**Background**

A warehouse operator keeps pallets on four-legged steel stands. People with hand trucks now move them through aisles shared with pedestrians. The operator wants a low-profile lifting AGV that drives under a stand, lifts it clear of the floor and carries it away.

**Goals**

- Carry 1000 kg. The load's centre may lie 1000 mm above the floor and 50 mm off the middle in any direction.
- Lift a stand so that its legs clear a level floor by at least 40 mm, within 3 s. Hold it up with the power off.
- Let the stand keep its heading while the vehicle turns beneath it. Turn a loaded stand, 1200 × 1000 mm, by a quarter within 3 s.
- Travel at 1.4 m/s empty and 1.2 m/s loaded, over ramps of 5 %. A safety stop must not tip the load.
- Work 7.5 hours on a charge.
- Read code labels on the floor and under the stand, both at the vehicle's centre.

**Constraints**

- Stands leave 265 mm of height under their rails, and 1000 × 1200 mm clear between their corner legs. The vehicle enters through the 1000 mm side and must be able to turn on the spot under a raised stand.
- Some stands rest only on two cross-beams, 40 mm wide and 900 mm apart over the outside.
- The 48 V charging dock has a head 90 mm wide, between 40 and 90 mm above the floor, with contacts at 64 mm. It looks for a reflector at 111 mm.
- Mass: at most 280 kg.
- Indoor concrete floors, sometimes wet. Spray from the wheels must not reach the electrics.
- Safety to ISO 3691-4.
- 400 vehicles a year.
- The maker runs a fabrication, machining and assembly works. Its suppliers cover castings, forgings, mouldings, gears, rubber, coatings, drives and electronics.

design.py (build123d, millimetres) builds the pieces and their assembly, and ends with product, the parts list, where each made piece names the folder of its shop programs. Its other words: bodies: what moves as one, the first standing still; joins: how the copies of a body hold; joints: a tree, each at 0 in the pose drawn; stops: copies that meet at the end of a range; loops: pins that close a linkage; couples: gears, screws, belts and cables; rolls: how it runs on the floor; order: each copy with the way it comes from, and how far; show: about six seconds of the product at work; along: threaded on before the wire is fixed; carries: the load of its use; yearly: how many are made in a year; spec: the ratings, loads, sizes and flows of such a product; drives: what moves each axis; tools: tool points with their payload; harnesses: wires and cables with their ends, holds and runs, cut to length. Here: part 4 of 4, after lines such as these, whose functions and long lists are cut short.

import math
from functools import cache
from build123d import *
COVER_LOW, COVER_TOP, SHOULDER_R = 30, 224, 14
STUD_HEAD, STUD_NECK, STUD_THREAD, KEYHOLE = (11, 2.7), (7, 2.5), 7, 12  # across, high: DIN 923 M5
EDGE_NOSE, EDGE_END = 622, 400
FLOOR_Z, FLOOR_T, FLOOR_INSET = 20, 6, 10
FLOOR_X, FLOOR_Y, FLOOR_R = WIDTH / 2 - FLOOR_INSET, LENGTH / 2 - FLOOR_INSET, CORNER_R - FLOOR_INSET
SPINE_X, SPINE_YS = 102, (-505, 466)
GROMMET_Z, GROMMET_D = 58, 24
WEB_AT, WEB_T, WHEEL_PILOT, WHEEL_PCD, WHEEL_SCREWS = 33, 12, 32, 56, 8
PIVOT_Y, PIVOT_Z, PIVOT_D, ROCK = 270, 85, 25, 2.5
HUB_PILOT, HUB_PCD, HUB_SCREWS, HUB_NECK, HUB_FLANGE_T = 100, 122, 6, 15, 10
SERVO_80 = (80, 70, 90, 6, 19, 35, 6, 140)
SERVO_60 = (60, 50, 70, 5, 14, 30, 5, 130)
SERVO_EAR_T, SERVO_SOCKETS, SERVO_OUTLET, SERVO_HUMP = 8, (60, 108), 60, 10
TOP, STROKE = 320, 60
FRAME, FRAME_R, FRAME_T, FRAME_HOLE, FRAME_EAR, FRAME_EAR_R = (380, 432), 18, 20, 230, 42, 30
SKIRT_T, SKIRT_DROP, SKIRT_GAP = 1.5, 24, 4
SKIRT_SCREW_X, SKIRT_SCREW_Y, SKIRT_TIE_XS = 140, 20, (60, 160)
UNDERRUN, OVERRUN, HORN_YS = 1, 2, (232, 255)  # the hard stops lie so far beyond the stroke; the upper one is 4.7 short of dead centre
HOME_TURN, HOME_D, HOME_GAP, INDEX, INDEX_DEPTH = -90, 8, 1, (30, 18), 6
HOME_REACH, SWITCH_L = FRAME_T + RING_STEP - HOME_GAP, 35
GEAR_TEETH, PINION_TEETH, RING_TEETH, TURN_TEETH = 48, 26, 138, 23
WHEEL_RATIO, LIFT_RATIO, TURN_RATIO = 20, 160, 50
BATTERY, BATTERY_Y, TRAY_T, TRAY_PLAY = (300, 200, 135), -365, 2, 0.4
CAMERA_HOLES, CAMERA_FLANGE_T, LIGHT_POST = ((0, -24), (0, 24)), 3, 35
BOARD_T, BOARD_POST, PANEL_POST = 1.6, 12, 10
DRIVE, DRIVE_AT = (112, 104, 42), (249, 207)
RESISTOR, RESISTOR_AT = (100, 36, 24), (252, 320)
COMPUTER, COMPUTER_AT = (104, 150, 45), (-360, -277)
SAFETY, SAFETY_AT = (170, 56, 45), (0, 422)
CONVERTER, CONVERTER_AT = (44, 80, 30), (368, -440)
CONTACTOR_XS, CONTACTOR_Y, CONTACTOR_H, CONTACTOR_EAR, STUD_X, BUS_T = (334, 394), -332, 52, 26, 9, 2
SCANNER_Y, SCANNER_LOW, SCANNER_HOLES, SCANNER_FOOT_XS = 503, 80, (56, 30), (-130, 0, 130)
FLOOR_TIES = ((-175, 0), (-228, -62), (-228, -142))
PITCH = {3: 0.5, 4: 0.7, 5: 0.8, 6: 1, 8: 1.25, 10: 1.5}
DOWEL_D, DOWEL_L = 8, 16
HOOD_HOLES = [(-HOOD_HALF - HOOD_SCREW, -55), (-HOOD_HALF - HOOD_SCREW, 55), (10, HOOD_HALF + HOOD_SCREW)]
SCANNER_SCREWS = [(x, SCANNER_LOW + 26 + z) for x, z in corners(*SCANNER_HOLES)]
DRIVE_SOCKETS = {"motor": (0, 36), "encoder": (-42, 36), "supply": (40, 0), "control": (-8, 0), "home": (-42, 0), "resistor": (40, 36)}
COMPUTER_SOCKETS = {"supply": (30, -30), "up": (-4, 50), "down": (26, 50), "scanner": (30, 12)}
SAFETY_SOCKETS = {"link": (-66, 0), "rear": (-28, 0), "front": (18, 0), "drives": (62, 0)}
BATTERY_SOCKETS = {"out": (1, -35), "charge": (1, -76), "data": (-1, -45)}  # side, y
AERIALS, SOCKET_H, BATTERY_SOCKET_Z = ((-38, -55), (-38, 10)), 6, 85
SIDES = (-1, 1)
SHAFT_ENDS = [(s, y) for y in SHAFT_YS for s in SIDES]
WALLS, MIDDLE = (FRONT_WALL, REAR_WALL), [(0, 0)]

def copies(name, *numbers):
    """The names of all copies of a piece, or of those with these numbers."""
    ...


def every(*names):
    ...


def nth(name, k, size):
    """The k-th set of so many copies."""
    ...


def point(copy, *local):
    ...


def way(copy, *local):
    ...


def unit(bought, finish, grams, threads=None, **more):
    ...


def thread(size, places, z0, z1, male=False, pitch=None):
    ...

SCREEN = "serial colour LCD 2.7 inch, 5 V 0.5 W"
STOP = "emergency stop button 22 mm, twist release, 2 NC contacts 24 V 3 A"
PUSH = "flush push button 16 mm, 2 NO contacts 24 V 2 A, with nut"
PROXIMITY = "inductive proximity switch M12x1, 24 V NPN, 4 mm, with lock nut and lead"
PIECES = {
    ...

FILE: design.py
    "Pivot bush": unit("flanged PTFE composite bush ISO 3547, 25 x 28 x 21.5, flange 35", "bronze", 23),
    "Link bush": unit("wrapped PTFE composite bush ISO 3547, 16 x 18 x 15", "bronze", 6),
    "Pinion washer": unit("large washer 6.4 x 30 x 2", "zinc steel", 10),
    "Crank key": unit("parallel key DIN 6885 B 10 x 8 x 22", "steel", 14),
    "Gear key": unit("parallel key DIN 6885 A 14 x 9 x 70", "steel", 66),
    "Pin clip": {"bought": "DIN6799 12"},
    "Buffer": unit("rubber buffer 20 x 15 with M6 stud", "black rubber", 10, thread(6, MIDDLE, 0, -FLOOR_T, True), material="rubber"),
    "Battery pad": unit("self-adhesive EPDM foam strip 120 x 16 x 6", "black rubber", 2, material="foam"),
    "Tie mount": unit("adhesive cable tie mount 19 x 19", "black plastic", 1),
    "Grommet": unit("rubber grommet 18 x 24 x 8", "black rubber", 3, material="rubber"),
    "Front contact edge": unit("safety contact edge 24 V, hollow EPDM 42 x 18 on an aluminium carrier, shaped to order", "black rubber", 700, material="rubber"),
    "Rear contact edge": unit("safety contact edge 24 V, hollow EPDM 42 x 17, 19 x 17 at the sides, on an aluminium carrier, shaped to order", "black rubber", 600, material="rubber"),
    "Battery": unit("lithium-ion battery pack 48 V 50 Ah 70 A with BMS protection, thermistor, 60 A fuse at its outlet, switched charge socket with 30 A fuse, and CAN", "#2d5c9a paint", 13000),
    "Servo drive": unit("dual-axis servo drive 48 V, 2 x 20 A, 55 A peak, with STO and SS1 inputs, a brake output with a feed of its own for each axis, safe speed outputs and braking chopper, CANopen", "aluminium", 750),
    "Brake resistor": unit("aluminium-housed braking resistor 1.5 ohm 100 W, 2.5 kJ in 1 s, with leads", "aluminium", 190),
    "Computer": unit("fanless navigation computer 24 V 12 W with Wi-Fi, Ethernet, CAN and USB", "#4a4d52 paint", 800, thread(6.35, AERIALS, COMPUTER[2], COMPUTER[2] + 8, True, 0.706)),
    "Aerial": unit("Wi-Fi aerial 2.4 and 5 GHz, SMA", "black plastic", 9, thread(6.35, MIDDLE, 0, 9, pitch=0.706)),
    "Safety controller": unit("safety controller 24 V 4 W with speed monitor, delayed 2 A outputs, of which four switch one brake each, a relay output, contactor feedback and monitored reset", "#e2b90c plastic", 380),
    "Converter": unit("isolated DC-DC converter 48 V to 24 V 120 W, potted, with leads", "aluminium", 260),
    "Contactor": unit("sealed DC contactor 48 V 100 A, coil 24 V 3 W with suppressor, mirror contact", "black plastic", 190, thread(5, [(-STUD_X, 0), (STUD_X, 0)], CONTACTOR_H, CONTACTOR_H + 9, True)),
    "Charge port": unit("docking charge socket 60 V 35 A with two pilot pins and leads", "black plastic", 140),
    "Dock reflector": unit("self-adhesive round retroreflector 20 x 2", "#f0dcd2 plastic", 1, material="acrylic"),
    "Scanner": unit("safety laser scanner 24 V 6 W, 5 m, with switched field sets, warning output and Ethernet", "#202022 plastic", 500, [
        {"male": False, "d": 4, "pitch": PITCH[4], "from": [x, 0, z - SCANNER_LOW], "to": [x, 9, z - SCANNER_LOW]} for x, z in SCANNER_SCREWS]),
    "Sounder": unit("voice sounder 24 V 3 W", "black plastic", 110),
    "Camera": unit("USB code-reading camera 5 V 1.5 W with wide lens", "black paint", 75),
    "Limit switch": unit(PROXIMITY, "nickel", 25, thread(12, MIDDLE, 0, 16, True, 1)),
    "Switch nut": unit("thin sensor nut M12x1, 17 x 4", "nickel", 4, thread(12, MIDDLE, 0, 4, pitch=1)),
    "Home switch": unit("flush inductive proximity switch M8x1, 24 V NPN, 2 mm, with lock nut and lead for a drag chain", "nickel", 15, thread(HOME_D, MIDDLE, 0, HOME_REACH, True, 1)),
    "Display": unit(SCREEN, "#ececec plastic", 45),
    "Display glass": unit(SCREEN, "#aee4fa plastic", 5, material="glass"),
    "Stop button": unit(STOP, "#d0201a plastic", 20, thread(22, MIDDLE, -4, -16, True, 1)),
    "Stop contacts": unit(STOP, "black plastic", 25, thread(22, MIDDLE, 0, -12, pitch=1)),
    "Stop collar": unit("yellow backing ring for a stop button, 22 x 38 x 1", "#d6bd3c plastic", 1),
    "Push button": unit(PUSH, "#2a2a2c plastic", 12, thread(16, MIDDLE, -2, -14, True, 1)),
    "Button nut": unit(PUSH, "nickel", 3, thread(16, MIDDLE, 0, 3, pitch=1)),
    "Board post": unit("hexagon spacer M3 x 12, male-female", "brass", 2, thread(3, MIDDLE, 0, -6, True) + thread(3, MIDDLE, BOARD_POST, BOARD_POST - 7)),
    "Upper light post": unit("hexagon spacer M3 x 35, male-female", "brass", 7, thread(3, MIDDLE, 0, -14, True) + thread(3, MIDDLE, LIGHT_POST, LIGHT_POST - 7)),
    "Lower light post": unit("hexagon spacer M3 x 35, female-female", "brass", 7, thread(3, MIDDLE, 0, 8) + thread(3, MIDDLE, LIGHT_POST, LIGHT_POST - 7)),
    "Panel standoff": {"bought": "STANDOFF M3x10"},
    "Wall nut": {"bought": "CLINCH M6"},
    "Flange nut": {"bought": "CLINCH M5"},
    "Stay nut": {"bought": "CLINCH M5"},
    "Cover washer": {"bought": "ISO7089 M6", "finish": "blackened steel"},
    "Terminal nut": {"bought": "ISO7040 M5"},
    "Sounder nut": {"bought": "ISO10511 M4"},
    "Caster nut": {"bought": "ISO7040 M8"},
    **{name: {"bought": f"ISO2338 {DOWEL_D}x{DOWEL_L}"} for name in ("Bed dowel", "Ring dowel", "Plate dowel")},
    "Keeper screw": {"bought": "ISO4762 M6x12"},
    "Wheel gearbox screw": {"bought": "ISO4762 M8x25"},
    "Motor screw": {"bought": "ISO4762 M6x20"},
    "Wheel screw": {"bought": "ISO4762 M8x25"},
    "Gate screw": {"bought": "ISO4762 M5x8"},
    "Arch screw": {"bought": "ISO4762 M5x8"},
    "Hood screw": {"bought": "ISO4762 M5x8"},
    "Front caster screw": {"bought": "ISO4762 M8x30"},
    "Caster screw": {"bought": "ISO4762 M8x25"},
    "Block screw": {"bought": "ISO4762 M10x30"},
    "End screw": {"bought": "ISO4762 M10x25"},
    "Gear set screw": {"bought": "ISO4026 M8x10"},
    "Stand screw": {"bought": "ISO4762 M10x25"},
    "Lift gearbox screw": {"bought": "ISO4762 M8x25"},
    "Pinion set screw": {"bought": "ISO4026 M6x8"},
    "Guide screw": {"bought": "ISO4762 M6x20"},
    "Skirt screw": {"bought": "ISO7380 M4x8", "finish": "blackened steel"},
    "Lug screw": {"bought": "ISO4762 M8x25", "finish": "blackened steel"},
    "Post screw": {"bought": "ISO4762 M8x20", "finish": "blackened steel"},
    "Vane screw": {"bought": "ISO4762 M5x12", "finish": "blackened steel"},
    "Turn gearbox screw": {"bought": "ISO4762 M6x25", "finish": "blackened steel"},
    "Turn motor screw": {"bought": "ISO4762 M5x20"},
    "Pinion screw": {"bought": "ISO7380 M6x16"},
    "Pinion guard screw": {"bought": "ISO7380 M4x8"},
    "Ring screw": {"bought": "ISO4762 M8x35", "finish": "blackened steel"},
    "Guard screw": {"bought": "ISO7380 M4x8", "finish": "blackened steel"},
    "Plate screw": {"bought": "ISO10642 M8x30", "finish": "blackened steel"},
    "Bridge screw": {"bought": "ISO4762 M4x8"},
    "Light screw": {"bought": "ISO4762 M3x6"},
    "Strap screw": {"bought": "ISO7380 M6x8"},
    "Unit screw": {"bought": "ISO4762 M4x8"},
    "Resistor screw": {"bought": "ISO4762 M4x8"},
    "Board screw": {"bought": "ISO4762 M3x6"},
    "Port screw": {"bought": "ISO4762 M4x8"},
    "Scanner screw": {"bought": "ISO4762 M4x10"},
    "Sounder screw": {"bought": "ISO4762 M4x12"},
    "Bracket screw": {"bought": "ISO4762 M5x8"},
    "Cross bar screw": {"bought": "ISO4762 M4x20"},
    "Side bar screw": {"bought": "ISO4762 M4x12"},
    "Bulkhead screw": {"bought": "ISO7380 M6x8"},
    "Panel screw": {"bought": "ISO4762 M3x6"},
    "Cover screw": {"bought": "ISO7380 M6x12", "finish": "blackened steel"},
    "Rim screw": {"bought": "ISO7380 M5x12", "finish": "blackened steel"},
    "Deck screw": {"bought": "ISO7380 M5x8", "finish": "blackened steel"},
    "Deck stud": unit("slotted shoulder screw DIN 923 M5 x 2.5", "blackened steel", 4, thread(5, MIDDLE, 0, -STUD_THREAD, True)),
    "Edge screw": {"bought": "ISO10642 M4x8"},
}

NAMED = ("front left", "front right", "rear left", "rear right")
HANDS = ((1, "left"), (2, "right"))

BODIES = {"chassis": ["Floor plate-1"]}
for k, hand in HANDS:
    BODIES[f"{hand} rocker"] = [f"{name}-{k}" for name in ("Rocker", "Caster plate", "Pivot boss", "Wheel gearbox", "Wheel motor", "Caster top")]
    BODIES[f"{hand} rocker"] += nth("Pivot bush", k, 2) + nth("Wheel gearbox screw", k, HUB_SCREWS) + nth("Motor screw", k, 4) + nth("Front caster screw", k, 4) + nth("Caster nut", k, 4)
    BODIES[f"{hand} wheel"] = [f"Wheel flange-{k}", f"Wheel hub-{k}", f"Tyre-{k}", *nth("Wheel screw", k, WHEEL_SCREWS)]
    BODIES[f"{hand} rotor"] = [f"Wheel rotor-{k}", f"Wheel sun shaft-{k}"]
    BODIES[f"{hand} rod"] = [f"Coupling rod-{k}", *copies("Link bush", 4 + k, 6 + k)]
for k, corner in enumerate(NAMED, 1):
    BODIES[f"{corner} caster"] = [f"Caster fork-{k}"]
    BODIES[f"{corner} caster wheel"] = [f"Caster wheels-{k}"]
    BODIES[f"{corner} link"] = [f"Lift link-{k}", *copies("Link bush", k, 8 + k)]
for k, end in ((1, "front"), (2, "rear")):
    BODIES[f"{end} crank"] = [f"{end.title()} crankshaft-1", *nth("Crank key", k, 4), *[c for name in ("Bearing inner", "Shaft spacer", "Crank", "End washer", "End screw") for c in nth(name, k, 2)],
                              *[c for name in ("Link pin", "Pin clip") for c in nth(name, k, 2) + nth(name, k + 2, 2)]]
BODIES["front crank"] += every("Gear key", "Lift gear", "Gear set screw")
BODIES["lift pinion"] = every("Lift output", "Lift pinion", "Pinion set screw")
BODIES["lift rotor"] = every("Lift rotor", "Lift sun shaft")
BODIES["lift frame"] = every("Lift frame", "Lift lug", "Lug screw", "Guide post", "Post screw", "Lift vane", "Vane screw", "Turn gearbox", "Turn gearbox screw", "Turn motor", "Turn motor screw",
                             "Home switch", "Ring dowel", "Slew inner", "Ring screw", "Centre guard", "Guard screw", "Front skirt", "Rear skirt", "Skirt screw", "Pinion guard", "Pinion guard screw")
BODIES["lift frame"] += ["Camera window-1", "Tie mount-4"] + nth("Link pin", 3, 4) + nth("Pin clip", 3, 4)
BODIES["turntable"] = every("Slew outer", "Plate dowel", "Load plate", "Plate screw", "Mat")
BODIES["turn pinion"] = every("Turn output", "Turn pinion", "Pinion washer", "Pinion screw")
BODIES["turn rotor"] = every("Turn rotor", "Turn sun shaft")

X, Y, Z = [1, 0, 0], [0, 1, 0], [0, 0, 1]


def hinge(moves, on, copy, axis=X, **more):
    return {"name": moves, "type": "hinge", "on": on, "moves": moves, "at": point(copy), "axis": axis, **more}


JOINTS = [
    *[hinge(f"{hand} rocker", "chassis", f"Pivot boss-{k}", range=[-ROCK, ROCK], holds_by="load") for k, hand in HANDS],  # an uneven floor moves them
    *[hinge(f"{hand} wheel", f"{hand} rocker", f"Tyre-{k}") for k, hand in HANDS],
    *[hinge(f"{hand} rotor", f"{hand} rocker", f"Wheel rotor-{k}") for k, hand in HANDS],
    {"name": "lift", "type": "slide", "on": "chassis", "moves": "lift frame", "at": point("Guide bush-1"), "axis": Z, "range": [-STROKE - UNDERRUN, OVERRUN]},
    hinge("front crank", "chassis", "Front crankshaft-1"),
    hinge("rear crank", "chassis", "Rear crankshaft-1"),
    *[hinge(f"{corner} link", f"{corner.split()[0]} crank", f"Link bush-{k}") for k, corner in enumerate(NAMED, 1)],
    *[hinge(f"{hand} rod", "front crank", f"Link bush-{4 + k}") for k, hand in HANDS],
    hinge("lift pinion", "chassis", "Lift pinion-1"),
    hinge("lift rotor", "chassis", "Lift rotor-1"),
    hinge("turntable", "lift frame", "Slew outer-1", Z),
    hinge("turn pinion", "lift frame", "Turn pinion-1", Z),
    hinge("turn rotor", "lift frame", "Turn rotor-1", Y),
    *[hinge(f"{corner} caster", on, f"Caster fork-{k}", Z) for k, (corner, on) in enumerate(zip(NAMED, ("left rocker", "right rocker", "chassis", "chassis")), 1)],
    *[hinge(f"{corner} caster wheel", f"{corner} caster", f"Caster wheels-{k}") for k, corner in enumerate(NAMED, 1)],
]

LOOPS = [{"between": [f"{corner} link", "lift frame"], "at": point(f"Link bush-{8 + k}"), "axis": X} for k, corner in enumerate(NAMED, 1)]
LOOPS += [{"between": [f"{hand} rod", "rear crank"], "at": point(f"Link bush-{6 + k}"), "axis": X} for k, hand in HANDS]

COUPLES = [
    *[{"follows": f"{hand} rotor", "drive": f"{hand} wheel", "ratio": WHEEL_RATIO, "between": [f"Wheel sun shaft-{k}", f"Wheel flange-{k}"], "unit": True} for k, hand in HANDS],
    {"follows": "lift pinion", "drive": "front crank", "ratio": -GEAR_TEETH / PINION_TEETH, "between": ["Lift pinion-1", "Lift gear-1"]},
    {"follows": "lift rotor", "drive": "lift pinion", "ratio": LIFT_RATIO, "between": ["Lift sun shaft-1", "Lift output-1"], "unit": True},
    {"follows": "turn pinion", "drive": "turntable", "ratio": -RING_TEETH / TURN_TEETH, "between": ["Turn pinion-1", "Slew outer-1"]},
    {"follows": "turn rotor", "drive": "turn pinion", "ratio": TURN_RATIO, "between": ["Turn sun shaft-1", "Turn output-1"], "unit": True},
]

# Wheels: 2.39 Nm x 20 x 0.94, and the drive's 55 A at the peak; speeding up a tonne at 0.5 m/s2 takes 40 Nm.
# Lift: the gearbox's 290 Nm (420 at the peak) x 48 / 26 x 0.95, on the cranks' longest arm of 40.8; a tonne takes 11.1 kN with friction and speeding up.
# Turntable: 1.27 Nm x 300 x 0.87; its peak is the gearbox's 110 Nm x 6 x 0.95; a loaded pallet takes 250 Nm to reach full speed in 1 s.
DRIVEN = [
    *[{"joint": f"{hand} wheel", "by": [f"Wheel motor-{k}", f"Wheel rotor-{k}"], "rated": 45, "peak": 130, "speed": 900, "brake": True} for k, hand in HANDS],
    {"joint": "lift", "by": ["Lift motor-1", "Lift rotor-1"], "rated": 12400, "peak": 18000, "speed": 30, "brake": True},
    {"joint": "turntable", "by": ["Turn motor-1", "Turn rotor-1"], "rated": 330, "peak": 625, "speed": 60, "brake": True},
]


def joined(how, firsts, seconds):
    """Each of the first copies with its share of the second ones."""
    return [[a, seconds[k * len(seconds) // len(firsts)], how] for k, a in enumerate(firsts)]


# The welds are MAG fillets, laid in a fixture; they make the floor plate the flange of the ribs.
# A tonne that lies 50 off centre while the robot speeds up or turns puts about 150 MPa into the ribs, and 90 at most into the plates.
# Screws in tapped holes of the running gear, the lift and the turntable are set with medium threadlocker, for which no join is listed
JOINS = [
    *joined("weld", every("Lift bed", "Spine", "Pivot rib", "Torque tube", "Cross rib", "Tray rib", "Sill", "Pivot cheek", "Fork web", "Pivot lug", "Caster pocket", "Splash wall",
                          "Cover stay", "Deck stay", "Charge hood", "Charge plate"), ["Floor plate-1"]),
    *[[spine, other, "weld"] for spine in copies("Spine") for other in every("Lift bed", "Pivot rib", "Cross rib", "Tray rib", "Battery tray")],
    *joined("weld", every("Torque tube", "Pivot cheek"), ["Pivot rib-1"]),
    *[join for first, second in (("Spine", "Torque tube"), ("Torque tube", "Pivot cheek"), ("Pivot cheek", "Fork web"), ("Fork web", "Pivot lug"), ("Splash wall", "Caster pocket"),
                                 ("Caster plate", "Rocker"), ("Pivot boss", "Rocker")) for join in joined("weld", copies(first), copies(second))],
    *joined("weld", copies("Caster pocket"), ["Cross rib-1"]),
    ["Charge hood-1", "Charge plate-1", "weld"],
    *joined("weld", every("Stop well", "Button well"), every("Front bulkhead", "Rear bulkhead")),
    ["Gear stand-1", "Gear stand foot-1", "weld"],
    *joined("overmould", copies("Tyre"), copies("Wheel hub")),  # 95 Shore A, on the primed hub
    *joined("press", copies("Pivot bush"), copies("Pivot boss")),
    *joined("press", copies("Bed dowel"), ["Lift bed-1"]),
    *joined("press", copies("Ring dowel"), ["Slew inner-1"]),
    *joined("press", copies("Plate dowel"), ["Slew outer-1"]),
    *joined("press", copies("Bearing inner"), every("Front crankshaft", "Rear crankshaft")),
    *joined("press", copies("Crank"), every("Front crankshaft", "Rear crankshaft")),
    ["Lift gear-1", "Front crankshaft-1", "press"],
    *joined("press", copies("Link pin"), every("Crank", "Crank", "Lift lug")),
    *joined("press", copies("Link bush"), every("Lift link", "Coupling rod", "Coupling rod", "Lift link")),
    *joined("press", copies("Guide bush"), copies("Guide socket")),
    *joined("snap", copies("Pin clip"), copies("Link pin")),
    *joined("press", copies("Stay nut"), every("Cover stay", "Deck stay")),
    *joined("press", copies("Wall nut"), every("Front bulkhead", "Rear bulkhead")),
    *joined("press", copies("Flange nut"), every("Front bulkhead", "Rear bulkhead")),
    *joined("press", copies("Panel standoff"), every("Front bulkhead", "Rear bulkhead")),
    *joined("glue", copies("Lamp lens"), ["Front bulkhead-1"]),
    *joined("glue", copies("Camera window"), every("Centre guard", "Lift bed")),
    *joined("glue", copies("Tie mount"), every("Floor plate") * len(FLOOR_TIES) + every("Turn motor")),
    *joined("glue", copies("Battery pad"), ["Battery strap-1"]),
    ["Mat-1", "Load plate-1", "glue"],
    ["Dock reflector-1", "Rear cover-1", "glue"],
]


def put(names, source=Z, travel=250):
    return {"put": [names] if isinstance(names, str) else names, "from": list(source), "travel": travel}


def fit(names, travel=40, local=(0, 0, 1)):
    """Puts copies in along their own axis, as screws, pins and bushes go."""
    names = [names] if isinstance(names, str) else names
    return put(names, way(names[0], *local), travel)


def group(name, first, *steps):
    return {"group": name, "steps": [{"put": [first] if isinstance(first, str) else first}, *steps]}


def caster_nuts(k):
    """They come in from both ends, between the caster's plate and its wheels."""
    return [{"put": nth("Caster nut", k, 4)[n::2], "path": [[0, 0, -15], [0, 30 * side, 0]]} for n, side in enumerate(SIDES)]


def clip(k):
    return fit(f"Pin clip-{k}", 22, (-1, 0, 0))


BACK, BELOW = (0, 0, -1), [0, 0, -1]

ORDER = [
    {"put": ["Floor plate-1"]},
    *[put(copies(name)) for name in ("Lift bed", "Spine", "Pivot rib", "Torque tube", "Cross rib", "Tray rib", "Pivot cheek", "Fork web", "Pivot lug", "Caster pocket", "Splash wall",
                                     "Battery tray", "Charge hood", "Charge plate", "Sill")],
    *[step for k, post in enumerate(every("Cover stay", "Deck stay"), 1) for step in (group(f"stay {k}", post, fit(f"Stay nut-{k}", 10)), put(f"@stay {k}"))],
    put(copies("Buffer")), put(copies("Bed dowel")), put("Camera window-2"), fit("Grommet-1", 15), put(copies("Tie mount", 1, 2, 3)),
]
for k in (3, 4):
    ORDER += [put([f"Caster top-{k}", f"Caster fork-{k}", f"Caster wheels-{k}"], BELOW, 100), fit(nth("Caster screw", k - 2, 4)), *caster_nuts(k)]
for k in range(1, 5):
    ORDER += [group(f"guide {k}", f"Guide socket-{k}", fit(f"Guide bush-{k}", 70)), put(f"@guide {k}")]
ORDER += [fit(copies("Guide screw"))]  # finger-tight; they are tightened through the frame once it stands on the posts
ORDER += [group("gear stand", "Gear stand foot-1", put("Gear stand-1")), put("@gear stand"), fit(copies("Stand screw"))]

# The lift linkage is built on the bench and lowered onto its dowels.
for k, shaft in ((1, "Front crankshaft-1"), (2, "Rear crankshaft-1")):
    steps = [fit("Gear key-1", 20, X), fit("Lift gear-1", 160), fit("Gear set screw-1")] if k == 1 else []
    for n in (2 * k - 1, 2 * k):
        steps += [fit([f"Bearing inner-{n}", f"Bearing outer-{n}"], 80), fit(f"Bearing block-{n}", 80), fit(f"Shaft spacer-{n}", 70), *[fit(key, 20, X) for key in nth("Crank key", n, 2)]]
    ORDER.append(group(f"shaft {k}", shaft, *steps))
for k, hand in HANDS:
    for n in (k, k + 2):
        ORDER.append(group(f"crank {n}", f"Crank-{n}", fit(f"Link pin-{n}"), fit(f"Link pin-{4 + n}")))
        ORDER.append(group(f"lug {n}", f"Lift lug-{n}", fit(f"Link pin-{8 + n}")))
        ORDER.append(group(f"link {n}", f"Lift link-{n}", fit(copies("Link bush", n, 8 + n)), put(f"@lug {n}", [2 * k - 3, 0, 0], 40), clip(8 + n)))
    ORDER.append(group(f"{hand} cranks", f"Coupling rod-{k}", fit(copies("Link bush", 4 + k, 6 + k)),
                       *[step for n in (k, k + 2) for step in (put(f"@crank {n}", [2 * k - 3, 0, 0], 40), clip(4 + n))]))
ORDER += [
    group("linkage", "@left cranks", put("@shaft 1", X, 60), put("@shaft 2", X, 60), put("@right cranks", X, 60),
          *[fit(copies(name, k, k + 2)) for k, _ in HANDS for name in ("End washer", "End screw")]),
    put("@linkage"), fit(copies("Block screw")), put(copies("Brake resistor")), fit(copies("Resistor screw")),
    group("lift gearmotor", every("Lift gearbox", "Lift output", "Lift sun shaft"), fit(every("Lift motor", "Lift rotor"), 50, BACK), fit(nth("Motor screw", 3, 4))),
    {"put": ["@lift gearmotor"], "path": [[-16, 0, 0], [0, 20, 14], [-56, 0, 0], [0, 0, 150]]},
    fit(copies("Lift gearbox screw"), 36), fit("Lift pinion-1", 60), fit("Pinion set screw-1"),
    group("camera bridge", "Camera bridge-1", fit("Camera-1"), fit("Camera-2", 100), fit(copies("Upper light post")), fit(copies("Lower light post"), 100),
          fit("Ring light-1"), fit(nth("Light screw", 1, 2)), fit("Ring light-2", 70), fit(nth("Light screw", 2, 2), 70)),
    put("@camera bridge"), fit(copies("Bridge screw")),
]

# Each rocker goes in with its gearmotor and caster; the wheel follows from the side.
for k, hand in HANDS:
    ORDER += [
        group(f"{hand} tyre", f"Wheel hub-{k}", fit(f"Tyre-{k}", 60)),
        group(f"{hand} drive", f"Rocker-{k}", fit(f"Caster plate-{k}", 30, (-1, 0, 0)), fit(f"Pivot boss-{k}", 60, BACK), *[fit(bush) for bush in nth("Pivot bush", k, 2)],
              fit([f"Wheel gearbox-{k}", f"Wheel flange-{k}", f"Wheel sun shaft-{k}"], 90, BACK), fit(nth("Wheel gearbox screw", k, HUB_SCREWS)),
              fit([f"Wheel motor-{k}", f"Wheel rotor-{k}"], 50, BACK), fit(nth("Motor screw", k, 4)),
              put([f"Caster top-{k}", f"Caster fork-{k}", f"Caster wheels-{k}"], BELOW, 100), fit(nth("Front caster screw", k, 4)), *caster_nuts(k)),
        put(f"@{hand} drive"), fit(f"Pivot pin-{k}", 90), fit(f"Keeper-{k}", 10, (-1, 0, 0)), fit(nth("Keeper screw", k, 2), 20),
        put(f"@{hand} tyre", [2 * k - 3, 0, 0], 80), fit(nth("Wheel screw", k, WHEEL_SCREWS)), put(f"Wheel gate-{k}", Z, 30), fit(nth("Gate screw", k, 2)),
        put(f"{hand.title()} caster hood-1"), fit(nth("Hood screw", k, len(HOOD_HOLES))),
    ]

ORDER += [
    group("limit switches", "Switch bracket-1", fit(copies("Limit switch"), 30, BACK), fit(copies("Switch nut"), 20)), put("@limit switches"),
    group("scanner", "Scanner bracket-1", put("Scanner-1", Y, 20), fit(copies("Scanner screw"))), put("@scanner"),
    group("sounder", "Sounder bracket-1", fit("Sounder-1"), fit(copies("Sounder screw")), fit(copies("Sounder nut"))), put("@sounder"),
    fit(copies("Bracket screw")),
    group("turn gearmotor", every("Turn gearbox", "Turn output", "Turn sun shaft"), fit(every("Turn motor", "Turn rotor"), 50, BACK), fit(copies("Turn motor screw")), fit("Tie mount-4")),
    group("frame", "Lift frame-1", put("@turn gearmotor", BELOW, 60), fit(copies("Turn gearbox screw")),
          put("Lift vane-1", BELOW, 20), fit(copies("Vane screw")), put("Home switch-1", BELOW, 30), put(copies("Guide post"), BELOW, 20), fit(copies("Post screw"))),
    # The frame rests on the guides' collars, and the cranks are turned down, while each link slides onto its pin and its lug into the frame's rebate.
    put("@frame"),
    *[step for n, (side, y) in enumerate(SHAFT_ENDS, 1) for step in ({"put": [f"@link {n}"], "path": [[20 * side, 0, 0], [0, 0, -3], [0, math.copysign(70, y), 0], [0, 0, 200]]}, clip(n))],
    fit(copies("Lug screw")), put("Front skirt-1", Z, 50), put("Rear skirt-1", Z, 50), *[fit(screw) for screw in copies("Skirt screw")],
    # The dowels are pressed in on the bench, with the anvil behind the ring that takes them, so that no force goes through the balls.
    group("slewing ring", every("Slew inner", "Slew outer"), fit(copies("Ring dowel"), 40, BACK), fit(copies("Plate dowel"))),
    put("@slewing ring"), fit(copies("Ring screw")), fit("Turn pinion-1", 60), fit("Pinion washer-1"), fit("Pinion screw-1"),
    put("Pinion guard-1", X, 130), *[fit(screw, 20) for screw in copies("Pinion guard screw")],
    put("Centre guard-1"), fit(copies("Guard screw")), put("Camera window-1"),
    {"put": ["Charge port-1"], "path": [[0, 32, 0], [0, 0, 100]]}, fit(copies("Port screw"), 20),
    put(every("Servo drive", "Computer", "Safety controller", "Converter", "Contactor")), fit(copies("Unit screw")), fit(copies("Aerial")),
    put("Bus bar-1"), fit(copies("Terminal nut")), fit(copies("Board post")), put(every("Power board", "Vehicle board")), fit(copies("Board screw")),
    put("Battery-1"),
    group("strap", "Battery strap-1", *[fit(strip, 20, BACK) for strip in copies("Battery pad")]), put("@strap"), fit(copies("Strap screw")),
    group("front end", "Front bulkhead-1", fit("Stop well-1", 50, BACK), fit(nth("Wall nut", 1, 4)), fit(nth("Flange nut", 1, 3), 10), fit(nth("Panel standoff", 1, 4), 20, BACK),
          fit(copies("Lamp strip"), 50, BACK), fit(nth("Panel screw", 1, 4)), fit(copies("Lamp lens")),
          fit("Stop fascia-1"), fit("Push button-4", 50), fit("Button nut-4"), fit("Stop collar-1"), fit("Stop button-1"), fit("Stop contacts-1", 50, BACK)),
    group("rear end", "Rear bulkhead-1", fit("Button well-1", 50, BACK), fit(nth("Wall nut", 2, 4)), fit(nth("Flange nut", 2, 3), 10), fit(nth("Panel standoff", 2, 4), 20, BACK),
          fit(every("Display", "Display glass"), 50, BACK), fit(nth("Panel screw", 2, 4)),
          fit("Button fascia-1"), fit(nth("Push button", 1, 3), 50), fit(nth("Button nut", 1, 3)), fit("Stop collar-2"), fit("Stop button-2"), fit("Stop contacts-2", 50, BACK)),
    put("@front end", Y, 80), put("@rear end", [0, -1, 0], 80), fit(copies("Bulkhead screw"), 20),
    group("loom bars", "Side bar-1", put(copies("Cross bar"), X, 20), fit(nth("Cross bar screw", 1, 2)), put("Side bar-2", X, 20), fit(nth("Cross bar screw", 2, 2))),
    put("@loom bars"), fit(nth("Side bar screw", 1, 4), 20), fit(nth("Side bar screw", 2, 4), 20), put(copies("Wheel arch")), fit(copies("Arch screw")),
    put("Front contact edge-1", Y, 230), put("Rear contact edge-1", [0, -1, 0], 230), fit(copies("Edge screw"), 10),
    {"put": ["Front cover-1"], "path": [[0, 3, 0], [0, 0, 10.5], [0, 620, 0]]}, put("Rear cover-1", [0, -1, 0], 620), fit("Dock reflector-1"),
    *[fit(nth(name, k, 4)) for k in (1, 2) for name in ("Cover washer", "Cover screw")],
    fit(copies("Deck stud")), *[{"put": [deck], "path": [[0, side * KEYHOLE, 0], [0, 0, 100]]} for side, deck in zip(SIDES, every("Rear deck", "Front deck"))],
    fit(every("Rim screw", "Deck screw")),
    put("Load plate-1"), fit(copies("Plate screw")), put("Mat-1"),
]

# ---------------------------------------------------------------- wiring
#
# Rails
#   48 V           battery, fused inside; its SB50 plug is the disconnect. 60 A fuse on the power board; 5 A on average, 41 A with both wheels at their rating
#   48 V switched  behind both contactors, precharged through 22 ohm; 30 A fuse and 19 A for each drive, which draws 28 A at most (55 A in a motor only at low speed)
#   24 V           converter (5 A fuse on its 48 V side), 5 A; fused on the vehicle board for computer 2 A, drives 2 A, safety and brakes 4 A, lift switches, lights and sounder 1 A
#   48 V coil      the precharge relay and its pair to the safety controller, 10 mA; 0.5 A fuse on the power board
#   24 V brakes    only from the safety controller, which has an output and a pair of cores for each of the four brakes; 0.4 A each, through its drive
#   5 V, 3.3 V     vehicle board, 1 A, for the display and its own chips; the cameras take 5 V from the computer's USB
# Loads
#   left wheel, lift        left drive; harnesses "... phases" (19 A) and "... encoder", which also carries the brake
#   right wheel             right drive; likewise
#   turntable, home switch  right drive; harness "Turntable" (10 A), in a loop that follows the lift
#   braking resistors       one on each drive's chopper; harnesses "... braking" (39 A in pulses). With the battery full or cut off they take 4.5 kW at 58 V;
#                           the hardest stop, 2 x 130 Nm from 1.57 m/s, returns 4.1 kW at the wheels and 0.8 kJ to each
#   stop buttons, contact edges, scanner, wheel speeds, reset, brake release, the contactors' mirror contacts: safety controller; harness "Signals"
#   limit switches, display, start, lamps, sounder: vehicle board; power button and charge pilots: battery; harness "Signals"
#   cameras: computer; ring lights: vehicle board; harness "Cameras". There is no fan.
# Stopping
#   SS1 makes the drives brake to a stand at 0.5 m/s2. Then, or at once if the speed doesn't fall, the safety controller opens both STO channels and the brakes' supply;
#   after a stop button or contact edge, also the contactors. While the release button is held it feeds the two wheel brakes only, with STO open:
#   the lift's and the turntable's stay dead and hold, so that a loaded robot can be pushed.
#   It picks the scanner's field by the wheels' speed, grants the narrow one for a stand under 0.3 m/s only, and holds reversing to 0.07 m/s.

LEFT, REAR = [-1, 0, 0], [0, -1, 0]
WIRED = "Rear contact edge-1"


def end(copy, by, at, out=Z, row=X, **more):
    """A socket, terminal or lead of a bought unit, given in the unit's own frame."""
    return {"on": copy, "by": by, "at": point(copy, *at), "out": way(copy, *out), "row": way(copy, *row), **more}


def on_lid(copy, size, at, by, **more):
    return end(copy, by, (*at, size[2] + SOCKET_H), **more)


def on_drive(k, socket, by, toward=1):
    """Toward picks the front (1) or rear (-1) one of a pair of sockets."""
    x, y = DRIVE_SOCKETS[socket]
    return on_lid(f"Servo drive-{k}", DRIVE, (x, y * toward * SIDES[k - 1]), by)


def on_battery(socket, by, **more):
    side, y = BATTERY_SOCKETS[socket]
    return end("Battery-1", by, (side * (BATTERY[0] / 2 + SOCKET_H), y, BATTERY_SOCKET_Z), (side, 0, 0), Y, **more)


def on_board(name, ref, **more):
    return {"board": f"{name}-1", "ref": ref, **more}


def on_stud(ref, out):
    return on_board("Power board", ref, by="ring M5", out=out)


def on_side_bar(k, y, x=0, z=0):
    return {"tie": f"Side bar-{k}", "at": point(f"Side bar-{k}", x, y, z), "along": Y}


def on_cross_bar(k, x, z):
    return {"tie": f"Cross bar-{k}", "at": point(f"Cross bar-{k}", x, 0, z), "along": X}


def wires(first, pin, second, *nets, size="AWG24", start=1):
    """Single wires, given as (net, colour, amps), from so many pins of one end, counted from pin, to those of another."""
    return [[net, f"{first}.{pin + k}", f"{second}.{start + k}", f"{size} {colour}", amps] for k, (net, colour, amps) in enumerate(nets)]


def cable(kind, d, first, pin, second, *nets, start=1):
    return {"kind": kind, "d": d, "from": first, "to": second, "cores": [[net, str(pin + k), str(start + k), colour, amps] for k, (net, colour, amps) in enumerate(nets)]}


def supply(net, amps):
    return (net, "red", amps), ("GND", "black", amps)


def pair(name, colour, amps=0.02):
    return (f"{name}_A", colour, amps), (f"{name}_B", colour, amps)


def phases(name, size, amps):
    return wires("drive", 1, "motor", *[(f"{name}_{phase}", colour, amps) for phase, colour in zip("UVW", ("brown", "black", "grey"))], size=size)


def encoder_cable(name):
    """The screen's drain wire, crimped with 0 V at the drive's end, is not listed"""
    nets = (("5V", "red", 0.15), ("0V", "blue", 0.15), ("DATA_A", "green", 0.02), ("DATA_B", "yellow", 0.02), ("BRAKE_A", "brown", 0.4), ("BRAKE_B", "white", 0.4))
    return cable("6x0.14 screened robot cable", 5, "feedback", 1, "encoder", *[(f"{name}_{net}", *rest) for net, *rest in nets])


MAIN, HEAVY, CAN = "AWG8 silicone", "AWG12 silicone", (("CANH", "yellow", 0.05), ("CANL", "green", 0.05))
HARNESSES = []

for name, motor, k, toward, power_run, signal_run in (
    ("Left wheel", "Wheel motor-1", 1, -1, [138, [-248, 140, 122]], [147, [-202, 130, 126]]),
    ("Right wheel", "Wheel motor-2", 2, -1, [138, [248, 140, 122]], [147, [202, 130, 126]]),
    ("Lift", "Lift motor-1", 1, 1, [183, [-212, 282, 200], [-242, 247, 140]], [223, [-230, 278, 212], [-206, 243, 165]]),
):
    net, top = name.upper().replace(" ", "_"), SERVO_80[0] / 2 + SERVO_HUMP
    HARNESSES += [
        {"name": f"{name} phases", "after": WIRED, "runs": [["motor", *power_run, "drive"]], "wires": phases(net, "AWG14 silicone", 19),
         "ends": {"motor": end(motor, "MR60", (0, top, -SERVO_SOCKETS[0]), Y, Z), "drive": on_drive(k, "motor", "MR60", toward)}},
        {"name": f"{name} encoder", "after": WIRED, "runs": [["encoder", *signal_run, "feedback"]], "cables": [encoder_cable(net)],
         "ends": {"encoder": end(motor, "Micro-Fit 2x3", (0, top, -SERVO_SOCKETS[1]), Y, Z), "feedback": on_drive(k, "encoder", "Micro-Fit 2x3", toward)}},
    ]

HARNESSES += [
    {"name": "Turntable", "after": WIRED,
     "ends": {**{lead: end("Turn motor-1", "lead", (x, (SERVO_60[0] + SERVO_HUMP) / 2, -SERVO_OUTLET), BELOW) for lead, x in (("motor", -6), ("encoder", 6))},
              "switch": end("Home switch-1", "lead", (0, 0, HOME_REACH - SWITCH_L), BELOW),
              "drive": on_drive(2, "motor", "MR60"), "feedback": on_drive(2, "encoder", "Micro-Fit 2x3"), "home": on_drive(2, "home", "Micro-Fit 2x2")},
     "holds": {**{f"s{k}": {"tie": "Rear skirt-1", "at": point("Rear skirt-1", x, -(FRAME[1] + SKIRT_T) / 2, -SKIRT_DROP - 2), "along": X} for k, x in enumerate(SKIRT_TIE_XS, 1)},
               "m": {"tie": "Tie mount-4", "at": point("Tie mount-4", 0, 0, 10), "along": Y},
               **{f"t{k}": on_side_bar(2, y, z=-10) for k, y in enumerate((-240, -125, 0, 130), 1)}},
     "runs": [["motor", 61, "m"], ["encoder", 59, "m"], ["switch", 85, [8, -195, 218], "s1", 101, "s2", 116, [205, -240, 200], "m"],
              {"via": ["m", 195, [255, -342, 168], "t1", 116, "t2", 126, "t3", 131, "t4"], "cover": "braid"},
              ["t4", 175, [255, 224, 140], "drive"], ["t4", 210, [218, 224, 146], "feedback"], ["t4", 180, [214, 190, 140], "home"]],
     "wires": phases("TURN", "AWG16 silicone", 10),
     "cables": [encoder_cable("TURN"), cable("3x0.14 robot cable", 3.5, "home", 1, "switch", ("HOME_24V", "brown", 0.02), ("HOME_0V", "blue", 0.02), ("HOME", "black", 0.01))]},
    {"name": "Charging", "after": WIRED,
     "ends": {"port": end("Charge port-1", "lead", (12, 0, -10), BELOW), "battery": on_battery("charge", "XT60")},
     "holds": {"t": on_cross_bar(2, 120, 10)},
     "runs": [["port", 195, [30, -496, 110], [70, -498, 175], "t", 150, [165, -470, 182], [205, -455, 170], "battery"]],
     "wires": wires("battery", 1, "port", *supply("CHARGE", 24)[::-1], size=HEAVY)},
    {"name": "Battery", "after": WIRED,
     "ends": {"battery": on_battery("out", "SB50"), "plus": on_stud("J1", LEFT), "minus": on_stud("J6", LEFT), "outlet": on_board("Power board", "J5"),
              "converter": end("Converter-1", "lead", (0, CONVERTER[1] / 2 - 7, CONVERTER[2]))},
     "holds": {"t1": on_side_bar(2, -335, z=11), "t2": on_side_bar(2, -285, z=11)},
     "runs": [["battery", 160, [260, -395, 170], "t1", 51, "t2", 210, [314, -222, 150], [298, -200, 80], "plus"], ["t2", 235, [314, -200, 155], [298, -174, 80], "minus"],
              ["converter", 205, [330, -400, 160], "t1"], ["t2", 215, [340, -195, 150], "outlet"]],
     "wires": [["+48V", "battery.1", "plus.1", f"{MAIN} red", 41], ["GND", "battery.2", "minus.1", f"{MAIN} black", 41]] + wires("outlet", 1, "converter", *supply("AUX", 2.8)[::-1], size="AWG18")},
    {"name": "Contactors", "after": WIRED,
     "ends": {"main": on_stud("J2", REAR), "switched": on_stud("J7", REAR),
              **{f"km{k}": end(f"Contactor-{k}", "ring M5", (side * STUD_X, 0, CONTACTOR_H), Y, Z) for k, side in enumerate(SIDES, 1)}},
     "runs": [["main", 68, "km1"], ["switched", 70, "km2"]],
     "wires": [["MAIN", "main.1", "km1.1", f"{MAIN} red", 38], ["SWITCHED", "switched.1", "km2.1", f"{MAIN} orange", 38]]},

    *[{"name": f"{hand.title()} braking", "after": WIRED,
       "ends": {"resistor": end(f"Brake resistor-{k}", "lead", (RESISTOR[0] / 2 - 8, 0, RESISTOR[2])),
                "drive": {**on_drive(k, "resistor", "XT60"), "keyed": "of the other gender than the supply's plug"}},
       "runs": [["resistor", 135, [SIDES[k - 1] * 292, 290, 112], "drive"]],
       "wires": wires("drive", 1, "resistor", *pair(f"CHOPPER{k}", "white", 8), size="AWG14 silicone")} for k, hand in HANDS],
    {"name": "Drive feed", "after": WIRED,
     "ends": {"j3": on_board("Power board", "J3", keyed="both outlets are alike"), "j4": on_board("Power board", "J4", keyed="both outlets are alike"),
              "left": on_drive(1, "supply", "XT60"), "right": on_drive(2, "supply", "XT60")},
     "holds": {**{f"r{k}": on_side_bar(2, y, z=11) for k, y in enumerate((-70, 30, 145, 285, 425), 1)},
               **{f"f{k}": on_cross_bar(1, x, 10) for k, x in enumerate((235, 130, 20, -95, -235), 1)}, **{f"l{k}": on_side_bar(1, y, z=11) for k, y in enumerate((425, 295), 1)}},
     "runs": [["j3", 228, [330, -160, 150], [292, -115, 183], "r1"], ["j4", 258, [345, -165, 165], [292, -115, 190], "r1"], ["r3", 148, [312, 195, 160], "right"],
              ["r1", 101, "r2", 116, "r3", 141, "r4", 141, "r5", 100, "f1", 106, "f2", 111, "f3", 116, "f4", 141, "f5", 100, "l1", 131, "l2", 158, [-312, 240, 165], "left"]],
     "wires": wires("j3", 1, "left", *supply("LEFT", 19)[::-1], size=HEAVY) + wires("j4", 1, "right", *supply("RIGHT", 19)[::-1], size=HEAVY)},
    {"name": "Cameras", "after": "Board screw-1",
     "ends": {"board": on_board("Vehicle board", "J6"),
              **{f"usb{k}": on_lid("Computer-1", COMPUTER, COMPUTER_SOCKETS[socket], "USB-A", keyed="either socket serves") for k, socket in ((1, "up"), (2, "down"))},
              **{f"camera{k}": end(f"Camera-{k}", "USB-C", (-15, 0, 12), LEFT, Y, keyed="either cable serves") for k in (1, 2)},
              **{f"light{k}": {"board": f"Ring light-{k}", "ref": "J1", "keyed": "by length"} for k in (1, 2)}},
     "holds": {"y": {"at": [14 - SPINE_X, 0, GROMMET_Z], "along": X},
               **{f"t{k}": {"tie": f"Tie mount-{k}", "at": point(f"Tie mount-{k}", 0, 0, 9.5), "along": along} for k, along in ((1, X), (2, Y), (3, Y))}},
     "runs": [["camera1", 110, [-64, 0, 110], "y"], ["camera2", 85, [-58, -6, 88], "y"], ["light1", 140, [-62, 18, 120], "y"], ["light2", 70, [-60, -16, 68], "y"],
              ["y", 94, "t1", 95, "t2", 85, "t3", 104, [-245, -193, 70], "board"], ["t3", 262, [-270, -190, 95], [-335, -208, 150], "usb1"], ["t3", 221, [-262, -195, 90], [-308, -218, 135], "usb2"]],
     "wires": [wire for k, net in ((1, "LIGHT_UP"), (2, "LIGHT_DOWN")) for wire in wires("board", 2 * k - 1, f"light{k}", ("24V_LIFT>+24V", "red", 0.05), (f"{net}>RETURN", "white", 0.05))],
     "cables": [{"kind": "USB cable", "d": 4, "from": f"usb{k}", "to": f"camera{k}", "amps": 0.3} for k in (1, 2)]},
    {"name": "Signals", "after": WIRED,
     "ends": {**{f"j{k}": on_board("Vehicle board", f"J{k}") for k in range(1, 6)},
              "converter": end("Converter-1", "lead", (0, 7 - CONVERTER[1] / 2, CONVERTER[2])),
              "computer": on_lid("Computer-1", COMPUTER, COMPUTER_SOCKETS["supply"], "Micro-Fit 2x2"),
              "battery": on_battery("data", "Micro-Fit 2x3"),
              "pilots": end("Charge port-1", "lead", (-12, 0, -10), BELOW),
              "display": end("Display-1", "JST XH 4", (0, 0, -PANEL_POST - 8), BELOW),
              "scanner": end("Scanner-1", "M8 8", (-40, 25, 25), LEFT, Y),
              "data": end("Scanner-1", "M12 4", (-40, 55, 25), LEFT, Y),
              "network": on_lid("Computer-1", COMPUTER, COMPUTER_SOCKETS["scanner"], "RJ45"),
              "precharge": on_board("Power board", "J8"),
              "sounder": end("Sounder-1", "lead", (0, -23, 14), REAR),
              **{socket: on_lid("Safety controller-1", SAFETY, SAFETY_SOCKETS[socket], f"Micro-Fit 2x{pins}") for socket, pins in (("link", 2), ("rear", 10), ("front", 9), ("drives", 11))},
              **{button: end(f"Push button-{k}", "solder", (0, 0, -26), BELOW) for k, button in enumerate(("power", "start", "reset", "release"), 1)},
              **{f"drive{k}": on_drive(k, "control", "Micro-Fit 2x9") for k in (1, 2)},
              **{f"limit{k}": end(f"Limit switch-{k}", "lead", (0, 0, -19), BELOW) for k in (1, 2)},
              **{f"coil{k}": end(f"Contactor-{k}", "lead", (0, -20, 30), REAR) for k in (1, 2)},
              **{f"stop{k}": end(f"Stop contacts-{k}", "ferrule", (0, 0, -36), BELOW, pitch=6) for k in (1, 2)},
              **{f"lamp{k}": {"board": f"Lamp strip-{k}", "ref": "J1"} for k in (1, 2)},
              **{f"edge{k}": end(f"{name} contact edge-1", "lead", (side * (FLOOR_X + 4), -EDGE_END - 10, COVER_LOW - 0.5), Z, Y) for k, name, side in ((1, "Front", 1), (2, "Rear", -1))}},
     "holds": {**{f"l{k}": on_side_bar(1, y, x=13) for k, y in enumerate((-410, -290, -170, -25, 120, 265), 1)}, "l7": on_side_bar(1, 405, z=-13),
               **{f"f{k}": on_cross_bar(1, x, -13) for k, x in enumerate((-215, -110, -30, 100, 215), 1)},
               **{f"b{k}": on_cross_bar(2, x, -11) for k, x in enumerate((-215, -80, 30, 100, 215), 1)},
               "r1": on_side_bar(2, 410, x=-10), "r2": on_side_bar(2, 270, x=-10),
               **{f"c{k}": {"tie": f"Cover stay-{k}", "at": point(f"Cover stay-{k}", 4, 0, z), "along": Z} for k, z in ((1, 75), (4, 75), (5, 85))}},
     "runs": [{"via": ["b5", 116, "b4", 71, "b3", 111, "b2", 136, "b1", 120, "l1", 121, "l2", 121, "l3", 146, "l4", 146, "l5", 146, "l6", 144, [-283, 335, 157], "l7", 132,
                       "f1", 106, "f2", 81, "f3", 131, "f4", 116, "f5", 120, "r1", 141, "r2"], "cover": "ties"},
              ["l1", 155, [-262, -360, 130], "j1"], ["l1", 170, [-273, -345, 130], "j3"], ["l2", 155, [-268, -325, 125], "j2"], ["l3", 185, [-272, -252, 130], "j4"], ["l3", 160, [-272, -222, 130], "j5"],
              ["l2", 135, [-312, -328, 135], "computer"], ["l1", 150, [-240, -432, 155], "battery"], ["l1", 200, [-320, -438, 155], [-400, -440, 150], "c1", 95, "edge2"],
              ["l3", 150, [-264, -108, 108], "limit1"], ["l3", 115, [-262, -110, 153], "limit2"],
              ["l6", 215, [-256, 214, 152], "drive1"], ["r2", 155, [256, 214, 156], "drive2"], ["l3", 160, [-305, -245, 148], "network"],
              ["l7", 190, [-330, 425, 150], [-400, 440, 152], "c4", 95, "edge1"], ["l6", 185, [-320, 300, 156], [-405, 310, 158], "sounder"],
              ["f2", 130, [-70, 445, 135], "link"], ["f2", 155, [-42, 445, 138], "rear"], ["f3", 130, [12, 445, 138], "front"], ["f3", 165, [50, 445, 138], "drives"],
              ["f2", 185, [-160, 503, 145], [-130, 528, 108], "scanner"], ["f1", 190, [-180, 520, 152], [-140, 555, 112], "data"],
              ["f1", 85, [-262, 500, 165], "stop1"], ["f1", 75, [-236, 510, 165], "release"], ["f1", 120, [-190, 528, 150], "lamp2"], ["f5", 135, [255, 528, 152], "lamp1"],
              ["b1", 100, [-190, -520, 152], "display"], ["b2", 145, [-22, -490, 110], "pilots"],
              ["b3", 93, [73, -505, 165], "power"], ["b4", 78, [123, -510, 163], "start"], ["b4", 108, [160, -508, 163], "reset"],
              ["b5", 85, [262, -500, 163], "stop2"], ["b5", 225, [295, -480, 148], [360, -474, 115], "converter"], {"via": ["b5", 245, [295, -470, 152], [400, -445, 150], "c5"], "cover": "sleeve"},
              ["c5", 155, [385, -420, 80], [338, -378, 62], "coil1"], ["c5", 120, [405, -400, 66], "coil2"], ["c5", 220, [395, -405, 92], [372, -320, 104], "precharge"]],
     "wires": [*wires("j1", 1, "converter", *supply("+24V", 5), size="AWG18"),
               *wires("j3", 1, "display", *supply("+5V", 0.1), ("TX>RX", "white", 0.01), ("RX>TX", "grey", 0.01)),
               *wires("j3", 5, "start", ("START", "green", 0.01), ("GND", "black", 0.01)), *wires("j3", 7, "reset", ("RESET", "blue", 0.01), ("GND", "black", 0.01)),
               *wires("battery", 3, "power", *pair("ON", "violet")), *wires("battery", 5, "pilots", *pair("PILOT", "grey")),
               *wires("j4", 1, "link", *supply("24V_FRONT", 2.4), ("SAFE", "white", 0.01), ("NARROW", "blue", 0.01), size="AWG22"),
               *wires("rear", 15, "reset", *pair("REARM", "green"), start=3), *wires("rear", 17, "precharge", ("PRECHARGE", "violet", 0.01), ("PRECHARGE_RETURN>GND", "violet", 0.01)),
               *wires("front", 15, "release", *pair("RELEASE_1", "green"), *pair("RELEASE_2", "violet")),
               *[wire for k in (1, 2) for wire in wires("j4", 2 + 3 * k, f"lamp{k}", ("24V_LIFT>+24V", "red", 0.04), ("RED", "orange", 0.02), ("GREEN", "green", 0.02))],
               *wires("j4", 11, "sounder", ("24V_LIFT", "red", 0.13), ("SOUND", "violet", 0.13)),
               *[wire for k, socket in ((1, "front"), (2, "rear")) for wire in (
                   *wires(socket, 1, f"stop{k}", *pair(f"STOP{k}_1", "yellow"), *pair(f"STOP{k}_2", "orange")), *wires(socket, 5, f"edge{k}", *pair(f"EDGE{k}", "brown")),
                   *wires("rear", 3 + 4 * k, f"coil{k}", *pair(f"COIL{k}", "blue", 0.13), *pair(f"MIRROR{k}", "white")))]],
     "cables": [cable("4x0.25 twisted-pair cable", 4.8, "j2", 1, "computer", *supply("24V_PC", 0.6), *CAN),
                cable("4x0.25 twisted-pair cable", 4.8, "j2", 5, "drive1", *supply("24V_DRIVES", 0.6), *CAN),
                cable("4x0.25 twisted-pair cable", 4.8, "drive1", 5, "drive2", *supply("24V_DRIVES", 0.3), *CAN),
                cable("2x0.14 twisted-pair cable", 3.5, "j2", 9, "battery", *CAN),
                *[cable("10x0.25 twisted-pair cable", 6.6, "drives", 10 * k - 9, f"drive{k}", *pair(f"STO{k}", "yellow"), (f"SS1_{k}", "grey", 0.02), (f"STO{k}_RETURN", "pink", 0.06),
                        *pair(f"{wheel}_BRAKE_FEED", "brown", 0.4), *pair(f"SPEED{k}", "white"), *pair(f"{axis}_BRAKE_FEED", "violet", 0.4), start=9)
                  for k, wheel, axis in ((1, "LEFT_WHEEL", "LIFT"), (2, "RIGHT_WHEEL", "TURN"))],
                *[cable("3x0.14 cable", 3.5, "j5", 3 * k - 2, f"limit{k}", ("24V_LIFT", "brown", 0.02), ("GND", "blue", 0.02), (net, "black", 0.01)) for k, net in ((1, "LOW"), (2, "HIGH"))],
                cable("8x0.14 cable", 5, "front", 7, "scanner", ("SCAN_24V", "brown", 0.25), ("SCAN_0V", "blue", 0.25), ("OSSD1", "white", 0.02), ("OSSD2", "grey", 0.02),
                      ("FIELD1", "green", 0.01), ("FIELD2", "yellow", 0.01), ("FIELD3", "pink", 0.01), ("WARNING", "red", 0.02)),
                {"kind": "Cat5e cable", "d": 5, "from": "data", "to": "network"}]},
]

product = {
    "name": "Low-profile pallet-stand lifting AGV, 1000 kg",
    "yearly": 400,
    "pieces": PIECES,
    "bodies": BODIES,
    "joins": JOINS,
    "joints": JOINTS,
    "loops": LOOPS,
    "couples": COUPLES,
    "drives": DRIVEN,
    "stops": [
        {"joint": "lift", "at": OVERRUN, "between": ["Coupling rod-1", "Spine-1"]},
        {"joint": "lift", "at": -STROKE - UNDERRUN, "between": ["Lift frame-1", "Guide bush-1"]},
        *[{"joint": f"{hand} rocker", "at": at, "between": [f"Rocker-{k}", f"Buffer-{n}"]} for k, hand in HANDS for at, n in ((ROCK, 2 * k - 1), (-ROCK, 2 * k))],
    ],
    "rolls": {"along": Y, "wheels": [*[[f"{hand} wheel", f"Tyre-{k}"] for k, hand in HANDS], *[[f"{corner} caster wheel", f"Caster wheels-{k}"] for k, corner in enumerate(NAMED, 1)]]},
    "tools": [{"on": "Load plate-1", "at": [0, 0, TOP], "payload_kg": 1000}],
    "carries": [{"on": ["Mat-1"], "newtons": 9810}],
    "harnesses": HARNESSES,
    "order": ORDER,
    "show": [
        {"move": {"lift": -STROKE}, "seconds": 1.2},
        {"move": {"roll": 350}, "seconds": 1.2},
        {"move": {"lift": 0}, "seconds": 1.2},
        {"move": {"turntable": 90}, "seconds": 1.5},
        {"move": {"roll": 700}, "seconds": 1.2},
    ],
    "spec": {
        "grams": 215000,
        "size": [None, None, TOP],
        "volts": 48,
        "watts": 230,
        "run_hours": 7.5,
    },
}
